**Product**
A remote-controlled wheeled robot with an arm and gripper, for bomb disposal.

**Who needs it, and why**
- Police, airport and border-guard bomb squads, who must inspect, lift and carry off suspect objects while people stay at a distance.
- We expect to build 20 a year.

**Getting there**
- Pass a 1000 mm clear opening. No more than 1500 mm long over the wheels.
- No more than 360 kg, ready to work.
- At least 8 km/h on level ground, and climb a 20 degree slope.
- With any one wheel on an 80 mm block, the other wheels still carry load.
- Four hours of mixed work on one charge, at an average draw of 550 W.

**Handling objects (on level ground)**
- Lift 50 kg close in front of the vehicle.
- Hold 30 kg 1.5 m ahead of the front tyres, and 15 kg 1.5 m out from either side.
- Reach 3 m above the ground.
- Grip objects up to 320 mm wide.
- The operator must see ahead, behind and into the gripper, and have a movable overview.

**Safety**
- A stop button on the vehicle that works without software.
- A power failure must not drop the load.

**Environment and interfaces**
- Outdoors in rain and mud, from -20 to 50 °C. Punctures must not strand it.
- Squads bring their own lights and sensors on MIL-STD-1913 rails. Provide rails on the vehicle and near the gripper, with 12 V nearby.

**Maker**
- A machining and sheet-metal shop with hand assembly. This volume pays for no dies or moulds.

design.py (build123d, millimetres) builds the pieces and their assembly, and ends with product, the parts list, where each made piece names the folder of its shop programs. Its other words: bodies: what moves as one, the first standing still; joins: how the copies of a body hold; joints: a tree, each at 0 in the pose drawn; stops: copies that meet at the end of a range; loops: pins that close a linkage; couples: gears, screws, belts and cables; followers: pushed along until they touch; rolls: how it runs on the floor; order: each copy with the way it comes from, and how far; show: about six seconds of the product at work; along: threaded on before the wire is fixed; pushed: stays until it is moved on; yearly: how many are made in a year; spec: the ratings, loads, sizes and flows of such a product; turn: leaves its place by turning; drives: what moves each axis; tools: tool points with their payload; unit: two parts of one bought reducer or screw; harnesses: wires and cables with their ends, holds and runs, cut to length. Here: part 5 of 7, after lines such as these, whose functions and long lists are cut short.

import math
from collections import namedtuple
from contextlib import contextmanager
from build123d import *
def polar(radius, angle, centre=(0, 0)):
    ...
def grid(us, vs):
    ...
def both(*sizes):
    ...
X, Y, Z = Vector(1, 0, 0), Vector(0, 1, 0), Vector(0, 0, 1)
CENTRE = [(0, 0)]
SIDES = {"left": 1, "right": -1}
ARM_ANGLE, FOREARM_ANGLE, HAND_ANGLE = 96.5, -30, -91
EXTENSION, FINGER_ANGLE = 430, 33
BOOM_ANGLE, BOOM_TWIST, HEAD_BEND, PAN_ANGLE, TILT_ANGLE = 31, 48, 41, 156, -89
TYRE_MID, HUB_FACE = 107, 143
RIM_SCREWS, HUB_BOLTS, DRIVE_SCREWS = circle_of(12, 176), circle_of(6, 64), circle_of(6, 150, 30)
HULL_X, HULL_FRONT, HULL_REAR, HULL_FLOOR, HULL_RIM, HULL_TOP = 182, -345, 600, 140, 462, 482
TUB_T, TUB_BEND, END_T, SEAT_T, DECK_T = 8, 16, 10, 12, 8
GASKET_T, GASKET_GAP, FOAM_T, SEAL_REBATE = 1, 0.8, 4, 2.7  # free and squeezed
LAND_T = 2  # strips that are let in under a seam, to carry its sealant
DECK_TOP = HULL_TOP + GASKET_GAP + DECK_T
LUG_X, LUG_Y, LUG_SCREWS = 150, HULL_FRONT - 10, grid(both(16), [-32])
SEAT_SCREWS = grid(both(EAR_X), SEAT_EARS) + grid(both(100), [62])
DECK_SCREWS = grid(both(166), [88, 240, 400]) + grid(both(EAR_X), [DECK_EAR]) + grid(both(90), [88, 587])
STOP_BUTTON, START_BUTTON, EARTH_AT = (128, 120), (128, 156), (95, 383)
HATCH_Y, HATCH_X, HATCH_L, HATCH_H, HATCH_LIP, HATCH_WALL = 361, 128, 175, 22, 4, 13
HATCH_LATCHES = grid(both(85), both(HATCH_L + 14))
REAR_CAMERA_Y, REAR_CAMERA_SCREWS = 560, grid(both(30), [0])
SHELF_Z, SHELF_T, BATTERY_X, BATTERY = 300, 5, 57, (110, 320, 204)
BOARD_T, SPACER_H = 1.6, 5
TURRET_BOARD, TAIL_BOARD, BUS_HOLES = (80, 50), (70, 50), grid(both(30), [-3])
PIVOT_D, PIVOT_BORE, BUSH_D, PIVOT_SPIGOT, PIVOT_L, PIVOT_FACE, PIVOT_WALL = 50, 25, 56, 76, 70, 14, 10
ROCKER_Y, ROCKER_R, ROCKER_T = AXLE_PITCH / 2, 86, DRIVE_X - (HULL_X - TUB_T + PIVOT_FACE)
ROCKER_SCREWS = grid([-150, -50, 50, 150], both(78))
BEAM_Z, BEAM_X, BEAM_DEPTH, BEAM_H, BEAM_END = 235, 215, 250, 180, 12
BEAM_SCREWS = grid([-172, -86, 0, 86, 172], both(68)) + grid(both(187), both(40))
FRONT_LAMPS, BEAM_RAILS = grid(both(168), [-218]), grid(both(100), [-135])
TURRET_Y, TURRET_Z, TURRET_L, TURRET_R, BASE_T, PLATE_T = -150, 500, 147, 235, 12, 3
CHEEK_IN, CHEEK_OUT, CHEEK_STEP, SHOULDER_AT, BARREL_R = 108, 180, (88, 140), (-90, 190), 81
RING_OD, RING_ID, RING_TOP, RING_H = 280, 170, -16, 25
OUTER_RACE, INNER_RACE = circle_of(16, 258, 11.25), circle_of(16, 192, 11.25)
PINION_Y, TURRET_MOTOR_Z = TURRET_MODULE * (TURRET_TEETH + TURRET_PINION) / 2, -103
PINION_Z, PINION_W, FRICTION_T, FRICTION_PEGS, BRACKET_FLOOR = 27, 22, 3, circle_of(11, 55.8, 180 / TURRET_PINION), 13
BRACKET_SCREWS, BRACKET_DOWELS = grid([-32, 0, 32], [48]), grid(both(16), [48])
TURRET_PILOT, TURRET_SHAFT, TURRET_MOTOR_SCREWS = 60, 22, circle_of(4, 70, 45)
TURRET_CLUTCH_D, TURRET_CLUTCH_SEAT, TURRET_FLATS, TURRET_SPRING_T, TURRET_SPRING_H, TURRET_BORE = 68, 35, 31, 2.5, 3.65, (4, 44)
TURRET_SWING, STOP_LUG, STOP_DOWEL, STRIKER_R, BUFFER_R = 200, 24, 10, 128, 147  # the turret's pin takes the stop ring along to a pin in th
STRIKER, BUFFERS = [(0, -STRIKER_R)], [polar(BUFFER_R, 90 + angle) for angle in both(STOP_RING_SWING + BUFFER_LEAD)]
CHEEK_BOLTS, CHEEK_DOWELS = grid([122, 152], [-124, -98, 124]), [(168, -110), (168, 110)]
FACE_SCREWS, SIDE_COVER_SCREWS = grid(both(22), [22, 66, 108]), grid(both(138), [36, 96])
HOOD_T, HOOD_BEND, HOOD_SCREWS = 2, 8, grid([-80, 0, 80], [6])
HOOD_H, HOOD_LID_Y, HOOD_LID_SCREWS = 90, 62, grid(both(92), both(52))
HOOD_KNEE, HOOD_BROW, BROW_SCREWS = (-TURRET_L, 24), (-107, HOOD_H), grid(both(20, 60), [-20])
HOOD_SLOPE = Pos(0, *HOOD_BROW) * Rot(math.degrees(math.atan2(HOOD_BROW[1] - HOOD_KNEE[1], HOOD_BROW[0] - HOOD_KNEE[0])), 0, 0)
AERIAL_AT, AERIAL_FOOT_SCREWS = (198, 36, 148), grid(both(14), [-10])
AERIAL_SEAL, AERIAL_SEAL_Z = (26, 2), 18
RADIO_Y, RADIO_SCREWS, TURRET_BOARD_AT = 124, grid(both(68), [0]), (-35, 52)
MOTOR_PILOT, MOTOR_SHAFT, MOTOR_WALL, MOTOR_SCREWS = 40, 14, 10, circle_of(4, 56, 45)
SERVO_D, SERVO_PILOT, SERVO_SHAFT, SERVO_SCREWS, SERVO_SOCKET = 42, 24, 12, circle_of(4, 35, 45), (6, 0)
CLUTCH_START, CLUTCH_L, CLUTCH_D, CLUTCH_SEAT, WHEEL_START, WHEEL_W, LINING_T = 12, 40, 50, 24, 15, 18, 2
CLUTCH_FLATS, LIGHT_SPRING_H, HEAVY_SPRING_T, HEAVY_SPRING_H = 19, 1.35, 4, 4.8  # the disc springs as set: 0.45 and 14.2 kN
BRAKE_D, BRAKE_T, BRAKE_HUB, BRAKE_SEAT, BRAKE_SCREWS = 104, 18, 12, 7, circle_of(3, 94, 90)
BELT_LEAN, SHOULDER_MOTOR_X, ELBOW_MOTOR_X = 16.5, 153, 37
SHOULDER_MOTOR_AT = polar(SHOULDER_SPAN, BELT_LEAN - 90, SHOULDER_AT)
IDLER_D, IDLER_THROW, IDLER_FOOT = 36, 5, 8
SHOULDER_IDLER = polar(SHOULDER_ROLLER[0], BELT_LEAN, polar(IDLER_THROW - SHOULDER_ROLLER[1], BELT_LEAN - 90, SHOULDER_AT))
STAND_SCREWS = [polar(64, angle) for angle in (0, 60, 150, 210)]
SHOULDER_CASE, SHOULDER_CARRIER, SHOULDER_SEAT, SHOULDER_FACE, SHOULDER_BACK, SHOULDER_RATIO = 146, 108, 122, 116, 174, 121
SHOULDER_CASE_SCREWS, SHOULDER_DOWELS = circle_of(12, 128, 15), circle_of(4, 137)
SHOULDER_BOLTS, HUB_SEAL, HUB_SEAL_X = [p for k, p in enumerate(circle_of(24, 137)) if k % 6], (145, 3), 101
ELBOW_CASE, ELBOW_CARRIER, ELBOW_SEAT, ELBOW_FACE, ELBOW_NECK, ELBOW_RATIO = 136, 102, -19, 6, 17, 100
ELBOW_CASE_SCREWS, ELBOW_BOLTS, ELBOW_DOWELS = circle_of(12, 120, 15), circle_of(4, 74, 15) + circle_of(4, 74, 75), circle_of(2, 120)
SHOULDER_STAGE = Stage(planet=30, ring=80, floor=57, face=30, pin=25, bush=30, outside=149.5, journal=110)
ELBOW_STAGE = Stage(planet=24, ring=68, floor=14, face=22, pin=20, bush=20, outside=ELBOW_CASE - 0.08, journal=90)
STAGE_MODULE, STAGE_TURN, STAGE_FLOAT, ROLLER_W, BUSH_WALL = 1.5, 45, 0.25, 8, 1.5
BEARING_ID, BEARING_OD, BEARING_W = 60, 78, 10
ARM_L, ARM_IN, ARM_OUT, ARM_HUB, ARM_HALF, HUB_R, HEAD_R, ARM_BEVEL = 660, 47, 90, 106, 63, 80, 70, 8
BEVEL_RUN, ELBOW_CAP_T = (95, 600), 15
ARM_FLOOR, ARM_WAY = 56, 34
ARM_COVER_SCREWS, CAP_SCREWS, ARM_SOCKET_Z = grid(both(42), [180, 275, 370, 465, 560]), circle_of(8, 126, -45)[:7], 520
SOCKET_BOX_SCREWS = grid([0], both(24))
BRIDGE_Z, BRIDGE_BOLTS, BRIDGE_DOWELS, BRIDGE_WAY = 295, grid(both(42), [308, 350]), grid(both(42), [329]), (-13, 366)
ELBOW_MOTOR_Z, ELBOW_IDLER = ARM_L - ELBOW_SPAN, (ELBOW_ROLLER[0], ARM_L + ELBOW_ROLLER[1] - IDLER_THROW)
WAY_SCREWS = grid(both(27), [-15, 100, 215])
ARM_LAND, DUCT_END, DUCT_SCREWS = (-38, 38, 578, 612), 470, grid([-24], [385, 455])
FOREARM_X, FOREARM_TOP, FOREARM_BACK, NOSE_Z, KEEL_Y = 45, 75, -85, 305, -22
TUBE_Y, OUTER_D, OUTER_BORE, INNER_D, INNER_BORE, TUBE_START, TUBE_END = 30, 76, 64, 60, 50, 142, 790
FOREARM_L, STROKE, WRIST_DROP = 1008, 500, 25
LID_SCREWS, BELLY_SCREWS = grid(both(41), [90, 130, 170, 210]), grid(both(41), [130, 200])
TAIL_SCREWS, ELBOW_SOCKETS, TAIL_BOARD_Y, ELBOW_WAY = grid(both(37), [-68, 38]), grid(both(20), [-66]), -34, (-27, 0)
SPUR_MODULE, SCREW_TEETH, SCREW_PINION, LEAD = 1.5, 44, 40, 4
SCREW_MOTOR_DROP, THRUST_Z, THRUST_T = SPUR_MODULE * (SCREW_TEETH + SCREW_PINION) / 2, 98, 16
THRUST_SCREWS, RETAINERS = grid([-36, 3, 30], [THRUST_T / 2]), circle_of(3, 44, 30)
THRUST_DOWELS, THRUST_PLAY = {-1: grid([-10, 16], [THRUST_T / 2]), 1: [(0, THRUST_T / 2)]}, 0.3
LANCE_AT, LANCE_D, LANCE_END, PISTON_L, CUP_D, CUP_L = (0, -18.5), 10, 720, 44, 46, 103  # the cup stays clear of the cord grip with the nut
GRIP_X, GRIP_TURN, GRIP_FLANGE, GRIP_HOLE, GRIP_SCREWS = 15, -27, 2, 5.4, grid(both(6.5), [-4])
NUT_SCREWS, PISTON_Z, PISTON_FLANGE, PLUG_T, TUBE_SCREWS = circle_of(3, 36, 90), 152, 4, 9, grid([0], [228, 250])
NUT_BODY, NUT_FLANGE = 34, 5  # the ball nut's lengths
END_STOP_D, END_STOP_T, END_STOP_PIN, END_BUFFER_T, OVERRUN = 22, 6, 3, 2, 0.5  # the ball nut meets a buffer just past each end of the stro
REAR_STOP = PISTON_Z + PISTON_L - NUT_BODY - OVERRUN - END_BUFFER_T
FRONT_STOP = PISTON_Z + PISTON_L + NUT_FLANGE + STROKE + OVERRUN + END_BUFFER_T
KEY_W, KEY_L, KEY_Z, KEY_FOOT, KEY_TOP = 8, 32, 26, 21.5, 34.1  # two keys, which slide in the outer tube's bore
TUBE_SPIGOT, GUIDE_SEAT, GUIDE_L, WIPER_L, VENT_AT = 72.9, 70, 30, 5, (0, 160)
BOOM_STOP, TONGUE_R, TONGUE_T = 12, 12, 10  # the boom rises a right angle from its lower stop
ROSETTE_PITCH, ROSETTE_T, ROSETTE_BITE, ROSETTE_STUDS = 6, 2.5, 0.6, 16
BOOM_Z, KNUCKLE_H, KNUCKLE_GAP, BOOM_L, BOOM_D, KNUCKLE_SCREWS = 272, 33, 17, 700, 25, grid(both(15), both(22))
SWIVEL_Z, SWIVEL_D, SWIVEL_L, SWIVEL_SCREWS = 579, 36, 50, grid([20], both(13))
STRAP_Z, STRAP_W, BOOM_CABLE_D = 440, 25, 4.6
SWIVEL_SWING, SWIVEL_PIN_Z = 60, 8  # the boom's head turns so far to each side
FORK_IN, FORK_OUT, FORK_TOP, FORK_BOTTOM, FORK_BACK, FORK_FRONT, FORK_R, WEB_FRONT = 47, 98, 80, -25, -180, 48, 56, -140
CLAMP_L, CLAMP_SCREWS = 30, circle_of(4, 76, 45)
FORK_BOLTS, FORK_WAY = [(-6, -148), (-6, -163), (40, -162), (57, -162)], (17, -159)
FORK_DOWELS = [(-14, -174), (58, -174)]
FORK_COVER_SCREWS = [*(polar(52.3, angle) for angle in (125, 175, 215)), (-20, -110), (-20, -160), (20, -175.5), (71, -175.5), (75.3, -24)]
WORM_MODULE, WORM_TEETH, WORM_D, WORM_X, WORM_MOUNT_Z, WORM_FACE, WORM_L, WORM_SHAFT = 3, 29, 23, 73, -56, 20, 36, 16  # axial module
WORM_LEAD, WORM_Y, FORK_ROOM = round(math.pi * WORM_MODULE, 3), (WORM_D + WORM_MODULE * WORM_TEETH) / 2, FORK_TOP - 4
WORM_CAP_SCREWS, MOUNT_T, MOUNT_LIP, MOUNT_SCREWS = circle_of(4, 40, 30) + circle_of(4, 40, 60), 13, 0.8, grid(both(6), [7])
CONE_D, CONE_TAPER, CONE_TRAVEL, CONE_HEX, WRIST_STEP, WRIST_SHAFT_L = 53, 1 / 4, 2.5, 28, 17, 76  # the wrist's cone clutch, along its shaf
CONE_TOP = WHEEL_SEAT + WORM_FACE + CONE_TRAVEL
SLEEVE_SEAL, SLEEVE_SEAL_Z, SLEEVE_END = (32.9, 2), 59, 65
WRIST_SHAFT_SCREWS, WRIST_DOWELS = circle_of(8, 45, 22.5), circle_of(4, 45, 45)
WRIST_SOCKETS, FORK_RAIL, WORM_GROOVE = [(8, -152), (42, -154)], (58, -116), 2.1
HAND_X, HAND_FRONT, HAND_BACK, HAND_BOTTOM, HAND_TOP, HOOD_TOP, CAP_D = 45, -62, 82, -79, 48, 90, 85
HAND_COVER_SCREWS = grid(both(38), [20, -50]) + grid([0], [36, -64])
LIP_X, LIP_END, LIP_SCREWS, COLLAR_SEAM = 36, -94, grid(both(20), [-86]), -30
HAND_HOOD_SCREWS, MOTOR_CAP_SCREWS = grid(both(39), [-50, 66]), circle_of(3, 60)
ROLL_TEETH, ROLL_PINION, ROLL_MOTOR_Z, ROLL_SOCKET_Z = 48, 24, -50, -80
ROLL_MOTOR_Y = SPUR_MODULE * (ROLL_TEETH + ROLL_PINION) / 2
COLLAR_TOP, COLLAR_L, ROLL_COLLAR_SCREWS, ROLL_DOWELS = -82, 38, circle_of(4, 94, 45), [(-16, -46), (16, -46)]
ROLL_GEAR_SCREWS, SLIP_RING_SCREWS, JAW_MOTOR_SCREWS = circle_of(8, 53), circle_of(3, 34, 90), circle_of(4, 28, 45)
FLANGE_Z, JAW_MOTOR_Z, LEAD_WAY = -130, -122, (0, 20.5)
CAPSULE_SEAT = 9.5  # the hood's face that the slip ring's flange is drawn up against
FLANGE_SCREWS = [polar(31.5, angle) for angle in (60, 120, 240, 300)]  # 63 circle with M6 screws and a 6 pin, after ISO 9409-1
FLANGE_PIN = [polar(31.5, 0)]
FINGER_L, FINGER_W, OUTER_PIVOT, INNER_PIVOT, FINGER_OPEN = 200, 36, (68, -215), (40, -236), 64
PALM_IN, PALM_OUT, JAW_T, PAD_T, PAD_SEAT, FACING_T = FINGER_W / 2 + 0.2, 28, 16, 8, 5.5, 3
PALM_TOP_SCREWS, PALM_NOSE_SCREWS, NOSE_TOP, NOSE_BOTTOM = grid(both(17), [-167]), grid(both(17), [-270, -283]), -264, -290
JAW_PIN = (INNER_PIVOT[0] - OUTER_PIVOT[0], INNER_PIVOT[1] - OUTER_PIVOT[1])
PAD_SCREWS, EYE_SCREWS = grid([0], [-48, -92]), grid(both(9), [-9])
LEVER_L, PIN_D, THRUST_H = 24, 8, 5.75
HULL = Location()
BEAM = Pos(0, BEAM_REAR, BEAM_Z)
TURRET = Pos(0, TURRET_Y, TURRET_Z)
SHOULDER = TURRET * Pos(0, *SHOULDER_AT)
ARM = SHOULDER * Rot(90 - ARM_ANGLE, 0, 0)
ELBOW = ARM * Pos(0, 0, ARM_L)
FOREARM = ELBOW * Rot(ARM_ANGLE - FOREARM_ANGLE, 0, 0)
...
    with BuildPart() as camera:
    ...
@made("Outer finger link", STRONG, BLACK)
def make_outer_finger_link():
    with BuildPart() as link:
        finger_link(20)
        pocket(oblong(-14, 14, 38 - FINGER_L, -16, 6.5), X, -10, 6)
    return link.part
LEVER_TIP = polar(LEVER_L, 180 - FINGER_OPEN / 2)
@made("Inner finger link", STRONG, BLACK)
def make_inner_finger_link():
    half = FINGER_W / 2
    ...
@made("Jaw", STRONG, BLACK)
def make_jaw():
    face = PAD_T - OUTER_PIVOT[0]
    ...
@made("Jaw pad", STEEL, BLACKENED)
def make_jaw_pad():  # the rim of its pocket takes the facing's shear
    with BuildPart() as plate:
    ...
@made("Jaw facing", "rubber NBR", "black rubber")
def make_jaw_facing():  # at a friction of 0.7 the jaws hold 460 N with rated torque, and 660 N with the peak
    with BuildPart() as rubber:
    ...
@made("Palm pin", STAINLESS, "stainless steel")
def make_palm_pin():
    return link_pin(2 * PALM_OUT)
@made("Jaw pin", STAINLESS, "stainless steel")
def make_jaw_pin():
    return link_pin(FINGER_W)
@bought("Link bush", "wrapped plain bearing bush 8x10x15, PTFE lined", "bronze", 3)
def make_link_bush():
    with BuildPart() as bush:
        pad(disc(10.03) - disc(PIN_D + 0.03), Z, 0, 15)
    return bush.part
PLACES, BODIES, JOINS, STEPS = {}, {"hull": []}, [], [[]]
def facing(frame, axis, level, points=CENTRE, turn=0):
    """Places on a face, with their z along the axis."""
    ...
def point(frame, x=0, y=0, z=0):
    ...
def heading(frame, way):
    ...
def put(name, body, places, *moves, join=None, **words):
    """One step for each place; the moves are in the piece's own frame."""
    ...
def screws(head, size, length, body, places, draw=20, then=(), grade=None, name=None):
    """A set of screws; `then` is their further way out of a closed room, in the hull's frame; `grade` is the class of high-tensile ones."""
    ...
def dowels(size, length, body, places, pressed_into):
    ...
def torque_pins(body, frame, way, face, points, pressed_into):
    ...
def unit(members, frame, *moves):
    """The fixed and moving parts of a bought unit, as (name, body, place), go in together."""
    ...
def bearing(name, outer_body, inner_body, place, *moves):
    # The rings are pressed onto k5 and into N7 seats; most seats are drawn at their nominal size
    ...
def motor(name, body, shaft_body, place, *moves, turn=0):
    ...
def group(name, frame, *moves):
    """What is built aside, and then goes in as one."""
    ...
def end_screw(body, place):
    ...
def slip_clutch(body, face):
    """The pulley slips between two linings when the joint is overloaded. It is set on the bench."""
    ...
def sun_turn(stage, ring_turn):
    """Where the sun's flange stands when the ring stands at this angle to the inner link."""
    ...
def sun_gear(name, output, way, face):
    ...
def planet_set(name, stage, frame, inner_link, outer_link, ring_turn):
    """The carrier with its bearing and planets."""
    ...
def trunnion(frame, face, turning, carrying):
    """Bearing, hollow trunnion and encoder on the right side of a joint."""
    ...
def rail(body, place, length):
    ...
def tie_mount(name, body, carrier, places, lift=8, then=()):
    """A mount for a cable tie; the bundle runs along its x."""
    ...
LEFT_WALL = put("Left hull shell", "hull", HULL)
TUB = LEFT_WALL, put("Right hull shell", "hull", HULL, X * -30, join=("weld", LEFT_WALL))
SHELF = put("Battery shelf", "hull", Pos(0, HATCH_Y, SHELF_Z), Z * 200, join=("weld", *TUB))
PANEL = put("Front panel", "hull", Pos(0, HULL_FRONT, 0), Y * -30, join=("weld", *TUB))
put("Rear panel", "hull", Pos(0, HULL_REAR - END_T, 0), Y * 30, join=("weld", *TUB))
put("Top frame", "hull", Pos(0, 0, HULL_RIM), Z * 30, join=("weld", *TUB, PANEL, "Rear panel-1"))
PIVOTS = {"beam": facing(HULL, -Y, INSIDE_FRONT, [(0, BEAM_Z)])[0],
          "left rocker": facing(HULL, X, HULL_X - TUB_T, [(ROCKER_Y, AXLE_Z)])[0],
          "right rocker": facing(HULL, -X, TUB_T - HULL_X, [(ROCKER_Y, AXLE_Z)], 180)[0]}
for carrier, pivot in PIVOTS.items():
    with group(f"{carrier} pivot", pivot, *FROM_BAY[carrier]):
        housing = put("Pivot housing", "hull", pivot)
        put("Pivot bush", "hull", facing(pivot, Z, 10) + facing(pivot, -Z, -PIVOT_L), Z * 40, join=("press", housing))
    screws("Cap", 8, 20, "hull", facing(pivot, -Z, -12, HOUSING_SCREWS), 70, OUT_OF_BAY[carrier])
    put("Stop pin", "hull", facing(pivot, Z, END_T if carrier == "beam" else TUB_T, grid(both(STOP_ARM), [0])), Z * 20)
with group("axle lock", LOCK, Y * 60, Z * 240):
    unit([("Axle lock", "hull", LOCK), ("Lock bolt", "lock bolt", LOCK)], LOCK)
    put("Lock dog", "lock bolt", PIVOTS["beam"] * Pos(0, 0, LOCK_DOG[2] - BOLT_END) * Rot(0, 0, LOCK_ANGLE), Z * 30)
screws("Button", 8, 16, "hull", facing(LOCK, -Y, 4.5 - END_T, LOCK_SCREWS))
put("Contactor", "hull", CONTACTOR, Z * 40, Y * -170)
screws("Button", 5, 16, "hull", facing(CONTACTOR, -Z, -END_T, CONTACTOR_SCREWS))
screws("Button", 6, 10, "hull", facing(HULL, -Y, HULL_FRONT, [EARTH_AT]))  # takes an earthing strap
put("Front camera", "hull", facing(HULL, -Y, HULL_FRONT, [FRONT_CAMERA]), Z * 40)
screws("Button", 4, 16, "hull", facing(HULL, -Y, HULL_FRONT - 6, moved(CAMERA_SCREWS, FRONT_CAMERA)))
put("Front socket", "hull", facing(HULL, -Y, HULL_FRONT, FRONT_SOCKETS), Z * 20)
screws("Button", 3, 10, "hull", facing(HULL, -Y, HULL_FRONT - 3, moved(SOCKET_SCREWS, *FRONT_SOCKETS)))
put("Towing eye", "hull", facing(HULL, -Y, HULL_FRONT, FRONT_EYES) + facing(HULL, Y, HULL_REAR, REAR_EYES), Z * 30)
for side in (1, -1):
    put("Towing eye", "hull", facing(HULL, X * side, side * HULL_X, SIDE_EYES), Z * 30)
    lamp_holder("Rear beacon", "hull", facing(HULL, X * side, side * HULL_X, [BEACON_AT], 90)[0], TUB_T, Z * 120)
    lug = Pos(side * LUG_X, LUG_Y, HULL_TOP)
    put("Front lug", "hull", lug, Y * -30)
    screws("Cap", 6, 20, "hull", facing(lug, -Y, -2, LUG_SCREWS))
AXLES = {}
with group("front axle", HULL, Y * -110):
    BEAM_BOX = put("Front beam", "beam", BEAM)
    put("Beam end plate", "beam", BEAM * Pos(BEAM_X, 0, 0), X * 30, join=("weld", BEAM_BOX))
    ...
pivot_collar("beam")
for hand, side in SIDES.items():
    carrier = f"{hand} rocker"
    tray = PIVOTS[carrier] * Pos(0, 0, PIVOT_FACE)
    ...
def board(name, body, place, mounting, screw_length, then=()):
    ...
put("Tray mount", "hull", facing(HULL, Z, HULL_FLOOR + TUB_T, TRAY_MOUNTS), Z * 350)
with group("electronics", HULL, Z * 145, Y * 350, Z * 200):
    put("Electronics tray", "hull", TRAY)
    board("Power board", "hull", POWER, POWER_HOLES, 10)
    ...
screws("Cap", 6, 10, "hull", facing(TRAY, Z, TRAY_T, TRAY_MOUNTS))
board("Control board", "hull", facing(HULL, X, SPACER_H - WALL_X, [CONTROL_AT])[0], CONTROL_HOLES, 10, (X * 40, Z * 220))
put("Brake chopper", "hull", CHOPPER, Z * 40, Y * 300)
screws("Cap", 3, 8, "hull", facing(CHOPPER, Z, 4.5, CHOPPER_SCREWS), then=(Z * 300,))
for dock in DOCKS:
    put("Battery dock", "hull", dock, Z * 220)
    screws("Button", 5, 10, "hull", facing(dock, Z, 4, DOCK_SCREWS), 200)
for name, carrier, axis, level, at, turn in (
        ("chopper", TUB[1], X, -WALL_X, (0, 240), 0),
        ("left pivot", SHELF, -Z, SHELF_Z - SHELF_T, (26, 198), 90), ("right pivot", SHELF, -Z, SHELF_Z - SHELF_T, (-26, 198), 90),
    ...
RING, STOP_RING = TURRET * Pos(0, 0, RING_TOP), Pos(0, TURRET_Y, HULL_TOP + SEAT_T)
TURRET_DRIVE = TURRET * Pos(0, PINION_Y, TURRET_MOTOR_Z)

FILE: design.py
with group("turret seat", HULL, Z * 300):
    seat = put("Turret seat", "hull", Pos(0, 0, HULL_TOP))
    dowels(STOP_DOWEL, 16, "hull", facing(STOP_RING, Z, 1 - SEAT_T, BUFFERS), seat)
    unit([("Slewing outer ring", "hull", RING), ("Slewing inner ring", "turret", RING)], RING, Z * -30)
    screws("Cap", 8, 25, "hull", facing(RING, -Z, -15, OUTER_RACE))
    put("Turret gear", "turret", RING * Pos(0, 0, -RING_H - 2) * Rot(0, 0, 90), Z * -30)
    put("Turret hub", "turret", TURRET, Z * 30)
    put("Stop ring", "stop ring", STOP_RING, Z * 30)
    with group("turret frame", TURRET, Z * 30):
        BASE = put("Turret base", "turret", TURRET)
        STRIKER_PIN = dowels(STOP_DOWEL, 16, "turret", facing(STOP_RING, Z, 1, STRIKER), BASE)
        for hand, side in SIDES.items():
            dowels(6, 16, "turret", facing(TURRET, Z, 4, [(side * x, y) for x, y in CHEEK_DOWELS]), BASE)
            put(f"{hand.title()} turret cheek", "turret", TURRET, Z * 30)
            screws("Cap", 8, 20, "turret", facing(TURRET, -Z, 7, [(side * x, y) for x, y in CHEEK_BOLTS]))
    screws("Cap", 8, 60, "turret", facing(TURRET, Z, 6, INNER_RACE))
    with group("turret drive", TURRET, Y * 60):
        bracket = put("Turret motor bracket", "hull", TURRET_DRIVE)
        motor("Turret", "hull", "turret pinion", TURRET_DRIVE, Z * -60)
        screws("Cap", 6, 20, "hull", facing(TURRET_DRIVE, Z, BRACKET_FLOOR - 6, TURRET_MOTOR_SCREWS))
        with group("turret clutch", TURRET, Z * 60):
            put("Turret clutch hub", "turret pinion", TURRET_DRIVE)
            pinion, plate = TURRET_DRIVE * Pos(0, 0, PINION_Z), -FRICTION_T - LINING_T - 3
            springs = plate - TURRET_SPRING_H - TURRET_SPRING_T
            put("Turret clutch lining", "turret pinion", facing(pinion, Z, PINION_W + FRICTION_T), Z * -60)
            put("Friction flange", "turret pinion", facing(pinion, -Z, PINION_W), Z * 60)
            for name, level in (("Turret pinion", 0), ("Friction flange", 0), ("Turret clutch lining", plate + 3), ("Turret clutch plate", plate),
                                ("Turret disc spring", springs + TURRET_SPRING_T), ("Turret disc spring", springs), ("Turret clutch nut", springs - 8)):
                put(name, "turret pinion", facing(pinion, Z, level), Z * -60)
        put("Turret shaft washer", "turret pinion", TURRET_DRIVE * Pos(0, 0, TURRET_BORE[1]), Z * 20)
        screws("Button", 8, 20, "turret pinion", facing(TURRET_DRIVE, Z, TURRET_BORE[1] + 3))
    dowels(6, 16, "hull", facing(TURRET, Z, HULL_TOP - TURRET_Z - 8, moved(BRACKET_DOWELS, (0, PINION_Y))), bracket)
    screws("Cap", 8, 20, "hull", facing(TURRET, Z, HULL_TOP + 5 - TURRET_Z, moved(BRACKET_SCREWS, (0, PINION_Y))))
screws("Cap", 8, 20, "hull", facing(HULL, Z, HULL_TOP + 8.5, SEAT_SCREWS + grid(both(LUG_X), [LUG_Y])))

# ---- Inside the turret
SHOULDER_DRIVE = facing(TURRET, X, SHOULDER_MOTOR_X, [SHOULDER_MOTOR_AT])[0]
motor("Shoulder", "turret", "shoulder motor", SHOULDER_DRIVE, Z * -400)
screws("Cap", 5, 12, "turret", facing(SHOULDER_DRIVE, Z, 4.5, MOTOR_SCREWS))
slip_clutch("shoulder motor", SHOULDER_DRIVE)
RADIO = TURRET * Pos(0, RADIO_Y, BASE_T)
put("Radio", "turret", RADIO, Z * 150)
screws("Cap", 4, 12, "turret", facing(RADIO, Z, 3, RADIO_SCREWS))
board("Turret board", "turret", TURRET * Pos(*TURRET_BOARD_AT, BASE_T + SPACER_H) * Rot(0, 0, 180), BUS_HOLES, 12)
tie_mount("turret floor", "turret", BASE, facing(TURRET, Z, BASE_T, [(50, 10)]), 9)
tie_mount("shoulder", "turret", "Right turret cheek-1", facing(SHOULDER, -X, -CHEEK_IN - 12, [(42, -78)], 55), 9)
tie_mount("encoder feed", "turret", "Right turret cheek-1", facing(TURRET, -X, -CHEEK_IN - 12, [(-1, 62)], -50), 6.5)
tie_mount("shoulder brake", "turret", "Left turret cheek-1", facing(TURRET, X, CHEEK_OUT, [(-12, 134)], -70), 6.5)
for hand, side in SIDES.items():
    tie_mount(f"{hand} coax", "turret", f"{hand.title()} turret cheek-1", facing(TURRET, Z, 30, [(side * 150, 72)]), 6)
AERIALS = [TURRET * Pos(side * AERIAL_AT[0], *AERIAL_AT[1:]) * Rot(0, 0, 90 - 90 * side) for side in (1, -1)]
for foot in AERIALS:
    put("Aerial foot", "turret", foot, X * 30)
    screws("Cap", 5, 25, "turret", facing(foot, X, CHEEK_OUT + 15 - AERIAL_AT[0], AERIAL_FOOT_SCREWS))
HOOD_LID = TURRET * Pos(0, HOOD_LID_Y, HOOD_H + HOOD_T)
PIECES["Clinch nut"] = {"bought": "CLINCH M4"}
with group("hood", TURRET, Z * 100):
    hood = put("Turret hood", "turret", TURRET)
    put("Clinch nut", "turret", facing(HOOD_LID, -Z, -HOOD_T, HOOD_LID_SCREWS) + facing(TURRET * HOOD_SLOPE, -Z, 0, BROW_SCREWS), Z * 15, join=("press", hood))
    screws("Button", 4, 8, "turret", facing(TURRET * HOOD_SLOPE, Z, HOOD_T, BROW_SCREWS))  # they close the threads for an accessory
for way in (1, -1):
    screws("Button", 4, 10, "turret", facing(TURRET, Y * way, way * (TURRET_L + HOOD_T), HOOD_SCREWS))

# ---- Arm: the elbow housing with its reducer, between the two beams
ELBOW_DRIVE = facing(ARM, X, ELBOW_MOTOR_X, [(0, ELBOW_MOTOR_Z)])[0]
ELBOW_INPUT = facing(ELBOW, X, ELBOW_MOTOR_X + CLUTCH_START + WHEEL_START)[0]
SHOULDER_INPUT = facing(SHOULDER, X, SHOULDER_MOTOR_X + CLUTCH_START + WHEEL_START)[0]
SHOULDER_TURN, ELBOW_TURN = 90 - ARM_ANGLE, ARM_ANGLE - FOREARM_ANGLE
SHOULDER_OUTPUT, ELBOW_OUTPUT = SHOULDER * Rot(sun_turn(SHOULDER_STAGE, SHOULDER_TURN), 0, 0), ELBOW * Rot(sun_turn(ELBOW_STAGE, ELBOW_TURN), 0, 0)
with group("lower arm", ARM, X * -1.7, Z * 200):
    HOUSING = put("Elbow housing", "forearm", FOREARM)
    torque_pins("forearm", FOREARM, X, ELBOW_SEAT, ELBOW_DOWELS, HOUSING)
    with group("elbow reducer", ARM, X * 80):
        unit([("Elbow reducer case", "forearm", FOREARM), ("Elbow reducer output", "elbow sun", ELBOW_OUTPUT), ("Elbow reducer input", "elbow input", ELBOW_INPUT)], ARM)
        sun_gear("Elbow", ELBOW_OUTPUT, X, ELBOW_FACE)
    with group("elbow ring", ARM, X * 100):
        ring = put("Elbow ring gear", "forearm", facing(FOREARM, X, 0))
        torque_pins("forearm", FOREARM, -X, ELBOW_STAGE.floor, ELBOW_DOWELS, ring)
    screws("Cap", 6, 70, "forearm", facing(FOREARM, X, FOREARM_X - 7, ELBOW_CASE_SCREWS))
    with group("elbow planets", ARM, X * 100):
        carrier = planet_set("Elbow", ELBOW_STAGE, ELBOW, "lower arm", "forearm", ELBOW_TURN)
        outer, inner = bearing("Input", "lower arm", "elbow input", facing(ELBOW, X, ARM_IN - 5)[0], Z * 20)
        JOINS += [[outer, carrier, "press"], [inner, "Elbow reducer input-1", "press"]]
        dowels(10, 16, "lower arm", facing(ELBOW, X, ARM_FLOOR - 16, planet_places(ELBOW_STAGE, STAGE_TURN)), carrier)
    with group("left beam", ARM, X * 60):
        LEFT_BEAM = put("Left arm beam", "lower arm", ARM)
        put("Wear disc", "lower arm", facing(ARM, X, SHOULDER_STAGE.floor), Z * 60, join=("glue", LEFT_BEAM))
        with group("shoulder ring", ARM, X * 70):
            ring = put("Shoulder ring gear", "lower arm", facing(ARM, X, 0))
            dowels(8, 16, "lower arm", facing(ARM, -X, SHOULDER_STAGE.floor + 9.5, SHOULDER_DOWELS), ring)
        screws("Button", 6, 16, "lower arm", facing(ARM, -X, ARM_IN + 3.5, SHOULDER_BOLTS))
        with group("shoulder planets", ARM, X * 60):
            planet_set("Shoulder", SHOULDER_STAGE, SHOULDER, "turret", "lower arm", SHOULDER_TURN)
            put("Hub seal", "turret", facing(SHOULDER, X, HUB_SEAL_X), Z * 20)
    screws("Cap", 8, 16, "lower arm", facing(ELBOW, X, ARM_FLOOR, ELBOW_BOLTS))
    put("Input key", "elbow input", ELBOW_INPUT, X * 6, Z * 40, join=("glue", "Elbow reducer input-1"))
    with group("elbow drive", ARM, X * -60):
        bridge = put("Arm bridge", "lower arm", ARM)
        for side in (1, -1):
            dowels(6, 16, "lower arm", facing(ARM, X * side, side * (ARM_IN - 8), BRIDGE_DOWELS), bridge)
        motor("Elbow", "lower arm", "elbow motor", ELBOW_DRIVE, Z * -140)
        screws("Cap", 5, 12, "lower arm", facing(ELBOW_DRIVE, Z, 4.5, MOTOR_SCREWS))
        cap = facing(ELBOW_DRIVE, -Y, -340, [(0, -ELBOW_MOTOR_X)])[0]
        put("Motor cap", "lower arm", cap, Z * 20)
        screws("Cap", 4, 25, "lower arm", facing(cap, Z, 18, MOTOR_CAP_SCREWS))
    RIGHT_BEAM = "Right arm beam-1"
    with group("right beam", ARM, X * -30):
        put("Right arm beam", "lower arm", ARM)
        tie_mount("arm root", "lower arm", RIGHT_BEAM, facing(ARM, X, -82, [(0, 110)], 90), 9)
        put("Cable way cover", "lower arm", ARM * Pos(-ARM_IN, 0, 0), X * 20)
        screws("Button", 4, 8, "lower arm", facing(ARM, X, 2 - ARM_IN, WAY_SCREWS))
    for side in (1, -1):
        screws("Cap", 6, 40, "lower arm", facing(ARM, X * side, side * (ARM_IN + 28), BRIDGE_BOLTS))
    trunnion(FOREARM, FOREARM_X, "forearm", ("lower arm", RIGHT_BEAM, ELBOW))
    tie_mount("arm middle", "lower arm", RIGHT_BEAM, facing(ARM, -X, -ARM_IN - 12, [(0, 275)], -90), 9)
    tie_mount("arm head", "lower arm", RIGHT_BEAM, facing(ARM, -X, -ARM_IN - 12, [(-14, 545)], -90))
    put("Wire duct", "lower arm", ARM * Pos(ARM_FLOOR, 0, 0), X * 40)
    screws("Button", 3, 10, "lower arm", facing(ARM, X, ARM_FLOOR + 3, DUCT_SCREWS))
    for name, at in (("arm socket", (BRIDGE_WAY[0], DUCT_END + 12)), ("arm brake", (-8, 560))):
        tie_mount(name, "lower arm", LEFT_BEAM, facing(ARM, X, ARM_FLOOR, [at], 90), 6.5)
with group("shoulder reducer", ARM, X * 140):
    unit([("Shoulder reducer case", "turret", SHOULDER), ("Shoulder reducer output", "shoulder sun", SHOULDER_OUTPUT), ("Shoulder reducer input", "shoulder input", SHOULDER_INPUT)], ARM)
    sun_gear("Shoulder", SHOULDER_OUTPUT, -X, SHOULDER_FACE)
screws("Cap", 8, 65, "turret", facing(SHOULDER, X, SHOULDER_BACK - 10, SHOULDER_CASE_SCREWS), grade="12.9")  # tightened to 40 N m
trunnion(ARM, ARM_HUB, "lower arm", ("turret", "Right turret cheek-1", SHOULDER))
slip_clutch("elbow motor", ELBOW_DRIVE)
TENSIONERS = {"shoulder": facing(TURRET, X, CHEEK_OUT, [SHOULDER_IDLER], BELT_LEAN)[0], "elbow": facing(ARM, X, ARM_FLOOR + IDLER_FOOT, [ELBOW_IDLER])[0]}
IDLERS, BRAKES = {name: place * Pos(0, IDLER_THROW, 0) for name, place in TENSIONERS.items()}, {}
for joint, body, place, lean in (("Shoulder", "turret", SHOULDER_INPUT, BELT_LEAN), ("Elbow", "lower arm", ELBOW_INPUT, 0)):
    put("Reducer pulley", f"{joint.lower()} input", place, Z * 40)
    tensioner = TENSIONERS[joint.lower()]
    unit([("Tensioner hub", body, tensioner), ("Idler pulley", f"{joint.lower()} idler", IDLERS[joint.lower()])], tensioner, Z * 45)
    screws("Cap", 6, 35, body, facing(tensioner, Z, WHEEL_W))
    # The endless belt is looped over the motor's pulley, slid on with the reducer's, then tensioned
    put(f"{joint} belt", body, place * Rot(0, 0, lean), in_place="wound")
    face = place * Pos(0, 0, WHEEL_W + 1)
    BRAKES[joint] = face * Rot(0, 0, lean)
    if joint == "Shoulder":
        put("Brake stand", body, face * Pos(0, 0, -STAND_H), Z * 50)
        screws("Cap", 5, 35, body, facing(face, Z, 0, STAND_SCREWS))
    else:
        put("Brake post", body, facing(face, Z, -POST_H, BRAKE_SCREWS), Z * 50)
    unit([("Joint brake", body, BRAKES[joint]), ("Brake disc", f"{joint.lower()} input", face)], face, Z * 40)
    screws("Cap", 4, 16 if joint == "Shoulder" else 40, body, facing(BRAKES[joint], Z, BRAKE_SEAT, BRAKE_SCREWS), 30)
    end_screw(f"{joint.lower()} input", face * Pos(0, 0, BRAKE_HUB - 1))

# ---- Telescope
THRUST = TUBE * Pos(0, 0, THRUST_Z)
SCREW_DRIVE = facing(THRUST, -Z, THRUST_T, [(0, -SCREW_MOTOR_DROP)])[0]
BARREL, PISTON = TUBE * Pos(0, 0, TUBE_START), TUBE * Pos(0, 0, PISTON_Z + EXTENSION)
tie_mount("telescope", "forearm", HOUSING, facing(FOREARM, X, -37, [(-12, 165)], 90), 6.5, [Vector(heading(FOREARM, Y)) * 150])
with group("telescope drive", TUBE, Y * 150):
    plate = put("Thrust plate", "forearm", THRUST)
    outer, inner = bearing("Screw", "forearm", "lead screw", THRUST * Pos(0, 0, THRUST_T - 10), Z * 20)
    JOINS.append([outer, plate, "press"])
    for place in facing(THRUST, Z, THRUST_T, RETAINERS):
        end_screw("forearm", place)
    shaft = motor("Telescope", "forearm", "screw pinion", SCREW_DRIVE, Z * -40, turn=180 / SCREW_PINION)
    screws("Cap", 4, 16, "forearm", facing(SCREW_DRIVE, Z, 9, SERVO_SCREWS))
    put("Screw pinion", "screw pinion", SCREW_DRIVE * Pos(0, 0, 18) * Rot(0, 0, 180 / SCREW_PINION), Z * 20, join=("glue", shaft))
    gear = put("Screw gear", "lead screw", THRUST, Z * -40, join=("press", inner))
    put("Circlip", "lead screw", THRUST * Pos(0, 0, THRUST_T + 0.05), Z * 25, join=("snap", gear))
for side, points in THRUST_DOWELS.items():
    dowels(6, 16, "forearm", facing(THRUST, X * side, side * (FOREARM_X - 16), points), HOUSING)
screws("Cap", 4, 12, "forearm", facing(THRUST, -X, -41, THRUST_SCREWS))

with group("telescope", TUBE, Z * 220):
    with group("slider", TUBE):
        piston = put("Guide piston", "slider", PISTON)
        nut = PISTON * Pos(0, 0, PISTON_L)
        unit([("Lead nut", "slider", nut), ("Lead screw", "lead screw", THRUST)], TUBE, Z * 480)
        screws("Cap", 4, 12, "slider", facing(nut, Z, NUT_FLANGE, NUT_SCREWS))
        for place in (TUBE * Pos(0, 0, REAR_STOP) * Rot(0, 180, 0), TUBE * Pos(0, 0, FRONT_STOP)):
            buffer = put("Stop buffer", "lead screw", place, Z * 70)
            stop = put("Stop collar", "lead screw", place, Z * 70, join=("glue", buffer))
            dowels(END_STOP_PIN, 20, "lead screw", facing(place, Y, -10, [(0, END_STOP_T / 2)]), stop)
        lance = put("Cable lance", "forearm", BARREL * Pos(*LANCE_AT, 0), Z * 600)
        put("Cord sleeve", "forearm", TUBE * Pos(*LANCE_AT, LANCE_END), Z * 20, join=("press", lance))
        put("Screw steady", "forearm", TUBE * Pos(0, 0, LANCE_END), Z * 20, join=("press", lance))
        put("Guide ring", "slider", PISTON, Z * 280)
        SLIDING_TUBE = put("Sliding tube", "slider", PISTON, Z * 280)
        GRIP = PISTON * Pos(0, 0, SLIDER_END) * Rot(0, 0, GRIP_TURN)
        with group("cord grip", GRIP, Z * 40):  # it is clamped onto the cord, which is drawn out of the tube for that
            put("Cord grip", "slider", GRIP, join=("glue", SLIDING_TUBE))
            put("Cord clamp", "slider", GRIP, X * 20)
            screws("Button", 3, 10, "slider", facing(GRIP, X, GRIP_X + 5, GRIP_SCREWS))
        for half in (PISTON, PISTON * Rot(0, 0, 180)):
            put("Guide key", "slider", half, X * 20)
            screws("Cap", 3, 16, "slider", facing(half, X, KEY_TOP - 3.5, [(0, KEY_Z)]))
    barrel = put("Outer tube", "forearm", BARREL, Z * -720)
    put("Lance holder", "forearm", BARREL, Z * -50, join=("glue", lance))
    for name in ("Guide bush", "Wiper"):
        put(name, "forearm", TUBE * Pos(0, 0, TUBE_END - WIPER_L), Z * 520, join=("press", barrel))
put("Tube screw", "forearm", facing(TUBE, -Y, -TUBE_SPIGOT / 2, TUBE_SCREWS), Z * 30)
screws("Button", 4, 12, "forearm", facing(BARREL, Y, TUBE_SPIGOT / 2, [(0, PLUG_T / 2)]))
dowels(4, 16, "lead screw", facing(THRUST, Y, -8, [(0, 25)]), gear)
put("Grommet", "forearm", FOREARM * Pos(*ELBOW_WAY, FOREARM_BACK), Z * -20, join=("press", HOUSING))
board("Tail board", "forearm", facing(FOREARM, -Z, FOREARM_BACK - SPACER_H, [(0, TAIL_BOARD_Y)])[0], BUS_HOLES, 12)
CAMERA_SOCKET, SPARE_SOCKET = facing(FOREARM, Y, FOREARM_TOP, ELBOW_SOCKETS)
put("Camera socket", "forearm", CAMERA_SOCKET, Z * 20)
put("Accessory socket", "forearm", SPARE_SOCKET * Rot(0, 0, 180), Z * 20)

# ---- Wrist: the hand with its roll drive, between the fork's cheeks
ROLL_DRIVE = facing(HAND, -Z, ROLL_MOTOR_Z, [(0, ROLL_MOTOR_Y)])[0]
JAW_DRIVE = facing(HAND, -Z, JAW_MOTOR_Z)[0]
COLLAR, HOOD = HAND * Pos(0, 0, COLLAR_TOP), HAND * Pos(0, 0, HAND_TOP)
WORM = FORK * Pos(WORM_X, WORM_Y, 0)
WRIST_DRIVE, PITCH_SHAFT = WORM * Pos(0, 0, WORM_MOUNT_Z), facing(HAND, X, HAND_X - 2)[0]
CLAMP = FORK * Pos(0, WRIST_DROP, FORK_BACK)

with group("wrist", FORK, Z * 60):
    ROLL_HOUSING = put("Roll housing", "hand", HAND)
    shaft = motor("Roll", "hand", "roll pinion", ROLL_DRIVE, Z * -140, turn=180 / ROLL_PINION)
    screws("Cap", 4, 16, "hand", facing(ROLL_DRIVE, Z, 9, SERVO_SCREWS))
    put("Roll pinion", "roll pinion", ROLL_DRIVE * Pos(0, 0, 18) * Rot(0, 0, 180 / ROLL_PINION), Z * 20, join=("glue", shaft))
    dowels(6, 16, "hand", facing(HAND, -Z, HAND_BOTTOM + 7, ROLL_DOWELS), ROLL_HOUSING)
    with group("roll spindle", HAND, Z * -150):  # jaw motor and slip ring are wired on the bench, and go in with it
        collar = put("Roll collar", "hand", COLLAR)
        rings = [bearing("Joint", "hand", "gripper", COLLAR * Pos(0, 0, 4 - COLLAR_L), Z * 45)]
        put("Bearing spacer", "hand", COLLAR * Pos(0, 0, 4 + BEARING_W - COLLAR_L), Z * 35)
        rings.append(bearing("Joint", "hand", "gripper", COLLAR * Pos(0, 0, -BEARING_W), Z * 20))
        put("Roll floor", "hand", COLLAR, Z * 20)
        spindle = put("Roll spindle", "gripper", HAND * Pos(0, 0, FLANGE_Z), Z * -60)
        JOINS += [join for outer, inner in rings for join in ([outer, collar, "press"], [inner, spindle, "press"])]
        put("Roll gear", "gripper", COLLAR, Z * 20)
        screws("Cap", 3, 16, "gripper", facing(COLLAR, Z, 10, ROLL_GEAR_SCREWS))
        motor("Jaw", "gripper", "gripper screw", JAW_DRIVE, Z * -100)
        screws("Cap", 3, 12, "gripper", facing(JAW_DRIVE, Z, 6, JAW_MOTOR_SCREWS))
        driver = put("Slip ring driver", "gripper", HAND * Pos(0, 0, JAW_MOTOR_Z + 90), Z * 20, join=("glue", "Jaw motor-1"))
        capsule = HOOD * Pos(0, 0, CAPSULE_SEAT - 2.5)
        with group("slip ring", HOOD, Z * 20):
            stator, rotor = unit([("Slip ring stator", "hand", capsule), ("Slip ring rotor", "gripper", capsule)], HOOD)
            put("Nut ring", "hand", capsule, Z * -60, join=("glue", stator))
            put("Rotor coupling", "gripper", capsule * Pos(0, 0, -47.5), Z * -20, join=("press", rotor, driver))
    screws("Cap", 5, 25, "hand", facing(COLLAR, -Z, -12, ROLL_COLLAR_SCREWS))
    tie_mount("hand", "hand", ROLL_HOUSING, facing(HAND, Z, ROLL_MOTOR_Z, [(0, -40)]), 7)
    hood = put("Roll hood", "hand", HOOD, Z * 40)
    screws("Button", 4, 12, "hand", facing(HOOD, Z, 5, HAND_HOOD_SCREWS))
    PIECES["Insert M4x8"] = {"bought": "INSERT M4x8"}
    put("Insert M4x8", "hand", facing(HOOD, Z, HOOD_TOP - HAND_TOP, MOTOR_CAP_SCREWS), Z * 50, join=("press", hood))
    screws("Button", 3, 12, "hand", facing(HOOD, Z, CAPSULE_SEAT + 4, SLIP_RING_SCREWS))
    with group("wrist shaft", PITCH_SHAFT, Z * 20):
        pitch_shaft = put("Wrist shaft", "hand", PITCH_SHAFT)
        dowels(6, 16, "hand", facing(PITCH_SHAFT, -Z, 8, WRIST_DOWELS), pitch_shaft)
    screws("Cap", 6, 20, "hand", facing(PITCH_SHAFT, Z, WRIST_STEP - 6.5, WRIST_SHAFT_SCREWS))
    with group("pitch drive", FORK, X * 90):
        cheek = put("Left fork cheek", "slider", FORK)
        outer, inner = bearing("Joint", "slider", "hand", PITCH_SHAFT * Pos(0, 0, 6), Z * 60)
        JOINS += [[outer, cheek, "press"], [inner, pitch_shaft, "press"]]
        with group("fork web", FORK, X * -30):
            web = put("Fork web", "slider", FORK)
            for side in (1, -1):
                dowels(6, 16, "slider", facing(FORK, X * side, side * (FORK_IN - 8), FORK_DOWELS), web)
        screws("Cap", 6, 20, "slider", facing(FORK, X, FORK_IN + 12, FORK_BOLTS))
        with group("pitch motor", FORK, X * 60):
            mount = put("Wrist motor mount", "slider", WRIST_DRIVE)
            put("Worm bush", "slider", WRIST_DRIVE * Pos(0, 0, MOUNT_T - MOUNT_LIP - 10), Z * -20, join=("press", mount))
            motor("Wrist", "slider", "worm", WRIST_DRIVE, Z * -40)
            screws("Cap", 4, 20, "slider", facing(WRIST_DRIVE, Z, MOUNT_T, SERVO_SCREWS))
        screws("Button", 4, 10, "slider", facing(WRIST_DRIVE, Y, FORK_TOP - WORM_Y, MOUNT_SCREWS))
    put("Wheel shim", "hand", PITCH_SHAFT, Z * 75)
    put("Worm wheel", "hand", facing(FORK, X, WORM_X, turn=90 / WORM_TEETH), Z * 75)
    put("Clutch cone", "hand", PITCH_SHAFT, Z * 75)
    worm = put("Worm", "worm", WORM, Z * 115, lead=WORM_LEAD, at=point(WORM))  # screwed in through the wheel's teeth
    dowels(4, WORM_SHAFT, "worm", facing(WRIST_DRIVE, X, -WORM_SHAFT / 2, [(0, 20)]), worm)
    outer, inner = bearing("Worm", "slider", "worm", WORM * Pos(0, 0, FORK_FRONT - 16), Z * 30)
    JOINS += [[outer, cheek, "press"], [inner, worm, "press"]]
    PIECES["Worm washer"] = {"bought": "ISO7089 M8"}
    put("Worm washer", "worm", WORM * Pos(0, 0, FORK_FRONT), Z * 20)
    screws("Button", 8, 12, "worm", facing(WORM, Z, FORK_FRONT + 1.6))
    put("Worm cap", "slider", WORM * Pos(0, 0, FORK_FRONT), Z * 20)
    screws("Button", 3, 12, "slider", facing(WORM, Z, FORK_FRONT + 8, WORM_CAP_SCREWS))
    put("Heavy disc spring", "hand", facing(PITCH_SHAFT, Z, CONE_TOP), Z * 50)
    put("Heavy disc spring", "hand", facing(PITCH_SHAFT, -Z, CONE_TOP + 2 * HEAVY_SPRING_H), Z * -50)
    put("Pressure sleeve", "hand", PITCH_SHAFT, Z * 50)
    put("Sleeve seal", "hand", PITCH_SHAFT * Pos(0, 0, SLEEVE_SEAL_Z), Z * 30)
    cheek = put("Right fork cheek", "slider", FORK, X * -30)
    screws("Cap", 6, 20, "slider", facing(FORK, -X, -FORK_IN - 12, FORK_BOLTS))
    trunnion(HAND, HAND_X, "hand", ("slider", cheek, FORK))
    tie_mount("fork", "slider", cheek, facing(FORK, -X, -FORK_IN - 12, [(36, -72)], -90))
    clamp = put("Tube clamp", "slider", CLAMP, Z * -20, join=("clamp", SLIDING_TUBE))
screws("Cap", 8, 25, "slider", facing(CLAMP, X, 12, [(42, -CLAMP_L / 2)]))
for place in facing(CLAMP, -Z, -CLAMP_L, CLAMP_SCREWS):
    screws("Cap", 6, 40, "slider", [place])

# ---- Gripper
LEVER_AT = polar(LEVER_L, 180 - FINGER_OPEN / 2 + FINGER_ANGLE, INNER_PIVOT)
FINGERS = {hand: HAND * Rot(0, 0, 90 - 90 * side) for hand, side in SIDES.items()}
NOSE = HAND * Pos(0, 0, NOSE_TOP - THRUST_H)


def link_place(hand, pivot):
    return FINGERS[hand] * Pos(pivot[0], 0, pivot[1]) * Rot(0, -FINGER_ANGLE, 0)


def jaw_place(hand):
    return link_place(hand, OUTER_PIVOT) * Pos(0, 0, -FINGER_L) * Rot(0, FINGER_ANGLE, 0)


def pin(name, body, frame, half):
    put(name, body, facing(frame, Y, half), Z * (2 * half + 10))
    screws("Button", 5, 8, body, facing(frame, -Y, -half))


SPINDLE_FACE = facing(HAND, -Z, FLANGE_Z - 2)[0]
unit([("Opening bearing seat", "gripper", SPINDLE_FACE), ("Opening bearing washer", "gripper screw", SPINDLE_FACE)], SPINDLE_FACE, Z * 30)
put("Gripper screw", "gripper screw", HAND, Z * -30)
dowels(4, 20, "gripper screw", facing(JAW_DRIVE, X, -10, [(0, 20)]), "Jaw motor shaft-1")
dowels(6, 16, "gripper", facing(HAND, -Z, FLANGE_Z + 8, FLANGE_PIN), "Roll spindle-1")
put("Gripper base", "gripper", HAND, Z * -160)
screws("Cap", 6, 20, "gripper", facing(HAND, -Z, FLANGE_Z - 12, FLANGE_SCREWS))
put("Gripper nut", "gripper nut", HAND * Pos(0, 0, LEVER_AT[1]), Z * -65)
for hand in SIDES:
    inner, outer, jaw = link_place(hand, INNER_PIVOT), link_place(hand, OUTER_PIVOT), jaw_place(hand)
    with group(f"{hand} finger", FINGERS[hand], X * 50):
        copy = put("Jaw", f"{hand} jaw", jaw)
        put("Link bush", f"{hand} jaw", facing(jaw, Y, -7.5, CENTRE + [JAW_PIN]), Z * 25, join=("press", copy))
        face = jaw * Pos(-OUTER_PIVOT[0], 0, 0)
        plate = put("Jaw pad", f"{hand} jaw", face, X * -20)
        put("Jaw facing", f"{hand} jaw", face, X * -20, join=("glue", plate))
        screws("Cap", 4, 10, f"{hand} jaw", facing(face, -X, PAD_SEAT, PAD_SCREWS))
        for which, place in (("inner", inner), ("outer", outer)):
            body = f"{hand} {which} link"
            copy = put(f"{which.title()} finger link", body, place, Z * 50)
            put("Link bush", body, facing(place, Y, 2.5) + facing(place, -Y, -2.5), Z * 25, join=("press", copy))
            pin("Jaw pin", body, place * Pos(0, 0, -FINGER_L), FINGER_W / 2)
            if which == "inner":
                dowels(PIN_D, FINGER_W, body, facing(place, Y, -FINGER_W / 2, [LEVER_TIP]), copy)
unit([("Thrust bearing seat", "gripper", NOSE), ("Thrust bearing washer", "gripper screw", NOSE)], NOSE, Z * -25)
put("Gripper nose", "gripper", HAND, Z * -30)
for frame in FINGERS.values():
    put("Palm plate", "gripper", frame * Pos(0, PALM_IN, 0), Y * 40)
    screws("Button", 6, 16, "gripper", facing(frame, Y, PALM_IN + 6, PALM_TOP_SCREWS))
    screws("Button", 5, 16, "gripper", facing(frame, Y, PALM_IN + 6, PALM_NOSE_SCREWS))
for side in (1, -1):
    for x, z in (OUTER_PIVOT, INNER_PIVOT):
        pin("Palm pin", "gripper", HAND * Pos(side * x, 0, z), PALM_OUT)
put("Gripper camera", "gripper", HAND * Pos(0, 0, NOSE_BOTTOM), Z * -20)
screws("Cap", 3, 12, "gripper", facing(HAND, -Z, NOSE_BOTTOM - 6, EYE_SCREWS))

# ---- Covers, once the harnesses are in
# Covers, caps, hood, turret seat, wheel drives and pivot housings are bedded on a peelable liquid sealant, which isn't drawn
CAP = HAND * Pos(0, 0, HOOD_TOP)
put("Motor cap", "hand", CAP, Z * 20)
screws("Cap", 4, 25, "hand", facing(CAP, Z, 18, MOTOR_CAP_SCREWS))
with group("hand cover", HAND, Y * -20):
    cover = put("Roll housing cover", "hand", HAND * Pos(0, HAND_FRONT, 0))
    put("Clinch nut", "hand", facing(HAND, Y, HAND_FRONT, LIP_SCREWS), Z * 15, join=("press", cover))
    screws("Button", 4, 8, "hand", facing(HAND, -Y, HAND_FRONT - PLATE_T, LIP_SCREWS))
screws("Button", 4, 10, "hand", facing(HAND, -Y, HAND_FRONT - PLATE_T, HAND_COVER_SCREWS))
with group("left fork cover", FORK, X * 40):  # the sockets are screwed in before they are wired
    put("Left fork cover", "slider", FORK * Pos(FORK_OUT, 0, 0))
    put("Accessory socket", "slider", facing(FORK, X, FORK_OUT + 10, WRIST_SOCKETS), Z * 20)
put("Right fork cover", "slider", FORK * Pos(-FORK_OUT - 4, 0, 0), X * -20)
for side in (1, -1):
    screws("Button", 3, 10, "slider", facing(FORK, X * side, side * (FORK_OUT + 4), FORK_COVER_SCREWS))
put("Star nut", "hand", PITCH_SHAFT * Pos(0, 0, SLEEVE_END), Z * 20)
rail("slider", facing(FORK, -X, -FORK_OUT - 4, [FORK_RAIL])[0], 8)
put("Forearm lid", "forearm", FOREARM * Pos(0, FOREARM_TOP, 0), Y * 20)
screws("Button", 4, 10, "forearm", facing(FOREARM, Y, FOREARM_TOP + PLATE_T, LID_SCREWS))
with group("belly", FOREARM, Y * -60):
    belly = put("Belly cover", "forearm", FOREARM)
    put("Breather", "forearm", facing(FOREARM, -Y, -FOREARM_TOP, [VENT_AT]), Z * 20, join=("snap", belly))
screws("Cap", 4, 12, "forearm", facing(FOREARM, -Y, KEEL_Y - 5, BELLY_SCREWS), 55, [Vector(heading(FOREARM, Z)) * 200, X * 150])
put("Tail cover", "forearm", FOREARM * Pos(0, 0, FOREARM_BACK), Z * -50)
screws("Cap", 4, 25, "forearm", facing(FOREARM, -Z, FOREARM_BACK - 17, TAIL_SCREWS))
for beam, level, way in ((LEFT_BEAM, ARM_OUT - LAND_T, X), (RIGHT_BEAM, -ARM_OUT, -X)):
    put("Arm land", "lower arm", ARM * Pos(level, 0, 0), way * 20, join=("glue", beam))
put("Right arm cover", "lower arm", ARM * Pos(-ARM_OUT - 4, 0, 0), X * -20)
GUARD = facing(ARM, X, ARM_OUT + 4, [(0, ARM_SOCKET_Z)])[0]
with group("left arm cover", ARM, X * 20):  # the socket is screwed in before it is wired
    put("Left arm cover", "lower arm", ARM * Pos(ARM_OUT, 0, 0))
    put("Socket guard", "lower arm", GUARD, Z * 20)
    screws("Button", 4, 10, "lower arm", facing(GUARD, Z, 6, SOCKET_BOX_SCREWS))
    put("Accessory socket", "lower arm", GUARD * Pos(0, 0, 6) * Rot(0, 0, 155), Z * 30)
for way in (1, -1):
    for x in both((CHEEK_IN + CHEEK_OUT) / 2):
        face = TURRET * Pos(x, way * TURRET_L, 0) * Rot(0, 0, 90 - 90 * way)
        put("Cheek plate", "turret", face, Y * 30)
        screws("Button", 5, 12, "turret", facing(face, Y, PLATE_T, FACE_SCREWS))
for hand, side in SIDES.items():
    screws("Button", 5, 12, "lower arm", facing(ARM, X * side, side * (ARM_OUT + 4), ARM_COVER_SCREWS))
    put("Elbow cap", "lower arm", facing(ELBOW, X * side, side * ARM_OUT, turn=90 - 90 * side), Z * 20)
    screws("Button", 5, 25, "lower arm", facing(ELBOW, X * side, side * (ARM_OUT + ELBOW_CAP_T), CAP_SCREWS))
    with group(f"{hand} turret cover", TURRET, X * (60 * side)):
        put(f"{hand.title()} turret cover", "turret", TURRET)
        put("Aerial seal", "turret", AERIALS[side < 0] * Pos(0, 0, AERIAL_SEAL_Z), Z * 60)
    screws("Button", 4, 12, "turret", facing(TURRET, X * side, side * (CHEEK_OUT + 5), SIDE_COVER_SCREWS))
    lid = PIVOTS[f"{hand} rocker"] * Pos(0, 0, PIVOT_FACE + ROCKER_T)
    put("Rocker cover", f"{hand} rocker", lid, Z * 170)
    screws("Button", 5, 12, f"{hand} rocker", facing(lid, Z, PLATE_T, ROCKER_SCREWS))
put("Aerial", "turret", AERIALS, Z * 90)
put("Hood lid", "turret", HOOD_LID, Z * 20)
screws("Button", 4, 8, "turret", facing(HOOD_LID, Z, HOOD_T, HOOD_LID_SCREWS))
put("Beam cover", "beam", BEAM * Pos(0, -BEAM_DEPTH, 0), Y * -20)
screws("Button", 5, 12, "beam", facing(BEAM, -Y, -BEAM_DEPTH - PLATE_T, BEAM_SCREWS))
for place in facing(BEAM, Z, BEAM_H / 2, BEAM_RAILS):  # close to the front sockets
    rail("beam", place, 10)

# ---- Camera boom
KNUCKLE, SWIVEL = facing(FOREARM, Y, FOREARM_TOP, [(0, BOOM_Z)])[0], BOOM * Pos(0, 0, SWIVEL_Z)


def knuckle(body, place):
    with group(f"{body} knuckle", place, Z * 20):
        copy = put("Boom knuckle", body, place)
        put("Rosette", body, facing(place, X, EAR_FACE, [(0, KNUCKLE_H)]), Z * 8, Y * 40, join=("press", copy))
    screws("Button", 5, 12, body, facing(place, Z, 7, KNUCKLE_SCREWS))


knuckle("forearm", KNUCKLE)
with group("boom", KNUCKLE, X * 1.5, Z * 60):
    foot = put("Boom end", "boom", BOOM)
    pole = put("Boom tube", "boom", facing(SWIVEL, -Z, 0), Z * -60, join=("glue", foot))
    put("Swivel collar", "boom", SWIVEL, Z * 50, join=("clamp", pole))
    screws("Cap", 5, 16, "boom", facing(SWIVEL, X, 8, SWIVEL_SCREWS[1:]))
    pole = put("Upper boom tube", "upper boom", SWIVEL * Rot(0, 0, BOOM_TWIST), Z * 50)
    SWIVEL_PIN = screws("Button", 4, 8, "boom", facing(SWIVEL, -Y, -SWIVEL_D / 2, [(0, SWIVEL_PIN_Z)]))
    put("Wing screw", "boom", facing(SWIVEL, X, 8, SWIVEL_SCREWS[:1], 90), Z * 30)
    tip = put("Boom end", "upper boom", facing(BOOM_TIP, -Z, 0), Z * -60, join=("glue", pole))
    for end, body, frame, side in ((foot, "boom", BOOM, -1), (tip, "upper boom", BOOM_TIP, 1)):
        put("Rosette", body, facing(frame, X * side, side * TONGUE_T / 2, turn=side * (BOOM_ANGLE % ROSETTE_PITCH)), Z * 20, join=("press", end))
    with group("camera", HEAD, X * 1.5, Z * 50):
        unit([("Camera base", "head", HEAD), ("Camera yoke", "camera yoke", YOKE), ("Camera head", "camera", CAMERA)], HEAD)
        knuckle("head", facing(HEAD, -Z, 0, turn=180)[0])
    HEAD_LEVER = facing(BOOM_TIP, -X, -TONGUE_T / 2, turn=120)[0]
    put("Clamp lever", "head lever", HEAD_LEVER, Z * 50)
BOOM_LEVER = facing(KNUCKLE, X, TONGUE_T / 2, [(0, KNUCKLE_H)], -20)[0]
put("Clamp lever", "boom lever", BOOM_LEVER, Z * 50)
put("Cable strap", "boom", BOOM * Pos(0, 0, STRAP_Z), join=("tie", "Boom tube-1"), in_place="wound")

# ---- Rear deck, batteries and wheels
DECK, HATCH = Pos(0, 0, HULL_TOP + GASKET_GAP), Pos(0, HATCH_Y, DECK_TOP)
put("Battery lining", "hull", Pos(0, HATCH_Y, SHELF_Z), Z * 200)
put("Deck gasket", "hull", Pos(0, 0, HULL_TOP), Z * 20)
with group("rear deck", HULL, Z * 40):
    deck = put("Rear deck", "hull", DECK)
    put("Stop button", "hull", Pos(*STOP_BUTTON, DECK_TOP), Z * 30)
    put("Start button", "hull", Pos(*START_BUTTON, DECK_TOP), Z * 30)
    put("Rear camera", "hull", Pos(0, REAR_CAMERA_Y, DECK_TOP), Z * 20)
    screws("Cap", 5, 16, "hull", facing(DECK, -Z, 0, moved(REAR_CAMERA_SCREWS, (0, REAR_CAMERA_Y))))
    tie_mount("deck", "hull", deck, facing(DECK, -Z, 0, [(134, 205)], 90), 6.5)
screws("Button", 6, 16, "hull", facing(DECK, Z, DECK_T, DECK_SCREWS))
put("Battery", "hull", facing(HULL, Z, SHELF_Z, grid(both(BATTERY_X), [HATCH_Y])), Z * 220)
with group("hatch", HULL, Z * 40):
    hatch = put("Battery hatch", "hull", HATCH)
    put("Hatch seal", "hull", HATCH * Pos(0, 0, SEAL_REBATE), Z * -20, join=("glue", hatch))
    put("Battery pad", "hull", facing(HATCH, Z, HATCH_H - 6, grid(both(BATTERY_X), [0])), Z * -30, join=("glue", hatch))
put("Hatch latch", "hull", facing(HATCH, Z, HATCH_LIP, HATCH_LATCHES), Z * 30)
for wheel, (carrier, place) in AXLES.items():
    face = place * Pos(0, 0, HUB_FACE)
    with group(wheel, place, Z * 130):
        put("Inner rim", wheel, place)
        put("Tyre", wheel, place * Pos(0, 0, TYRE_MID) * Rot(0, 180 * ("right" in wheel), 0), Z * (-170 if "right" in wheel else 170))
        put("Outer rim", wheel, face, Z * 70)
        screws("Cap", 6, 20, wheel, facing(face, Z, 10, RIM_SCREWS))
    screws("Cap", 10, 25, wheel, facing(face, Z, 7, HUB_BOLTS))
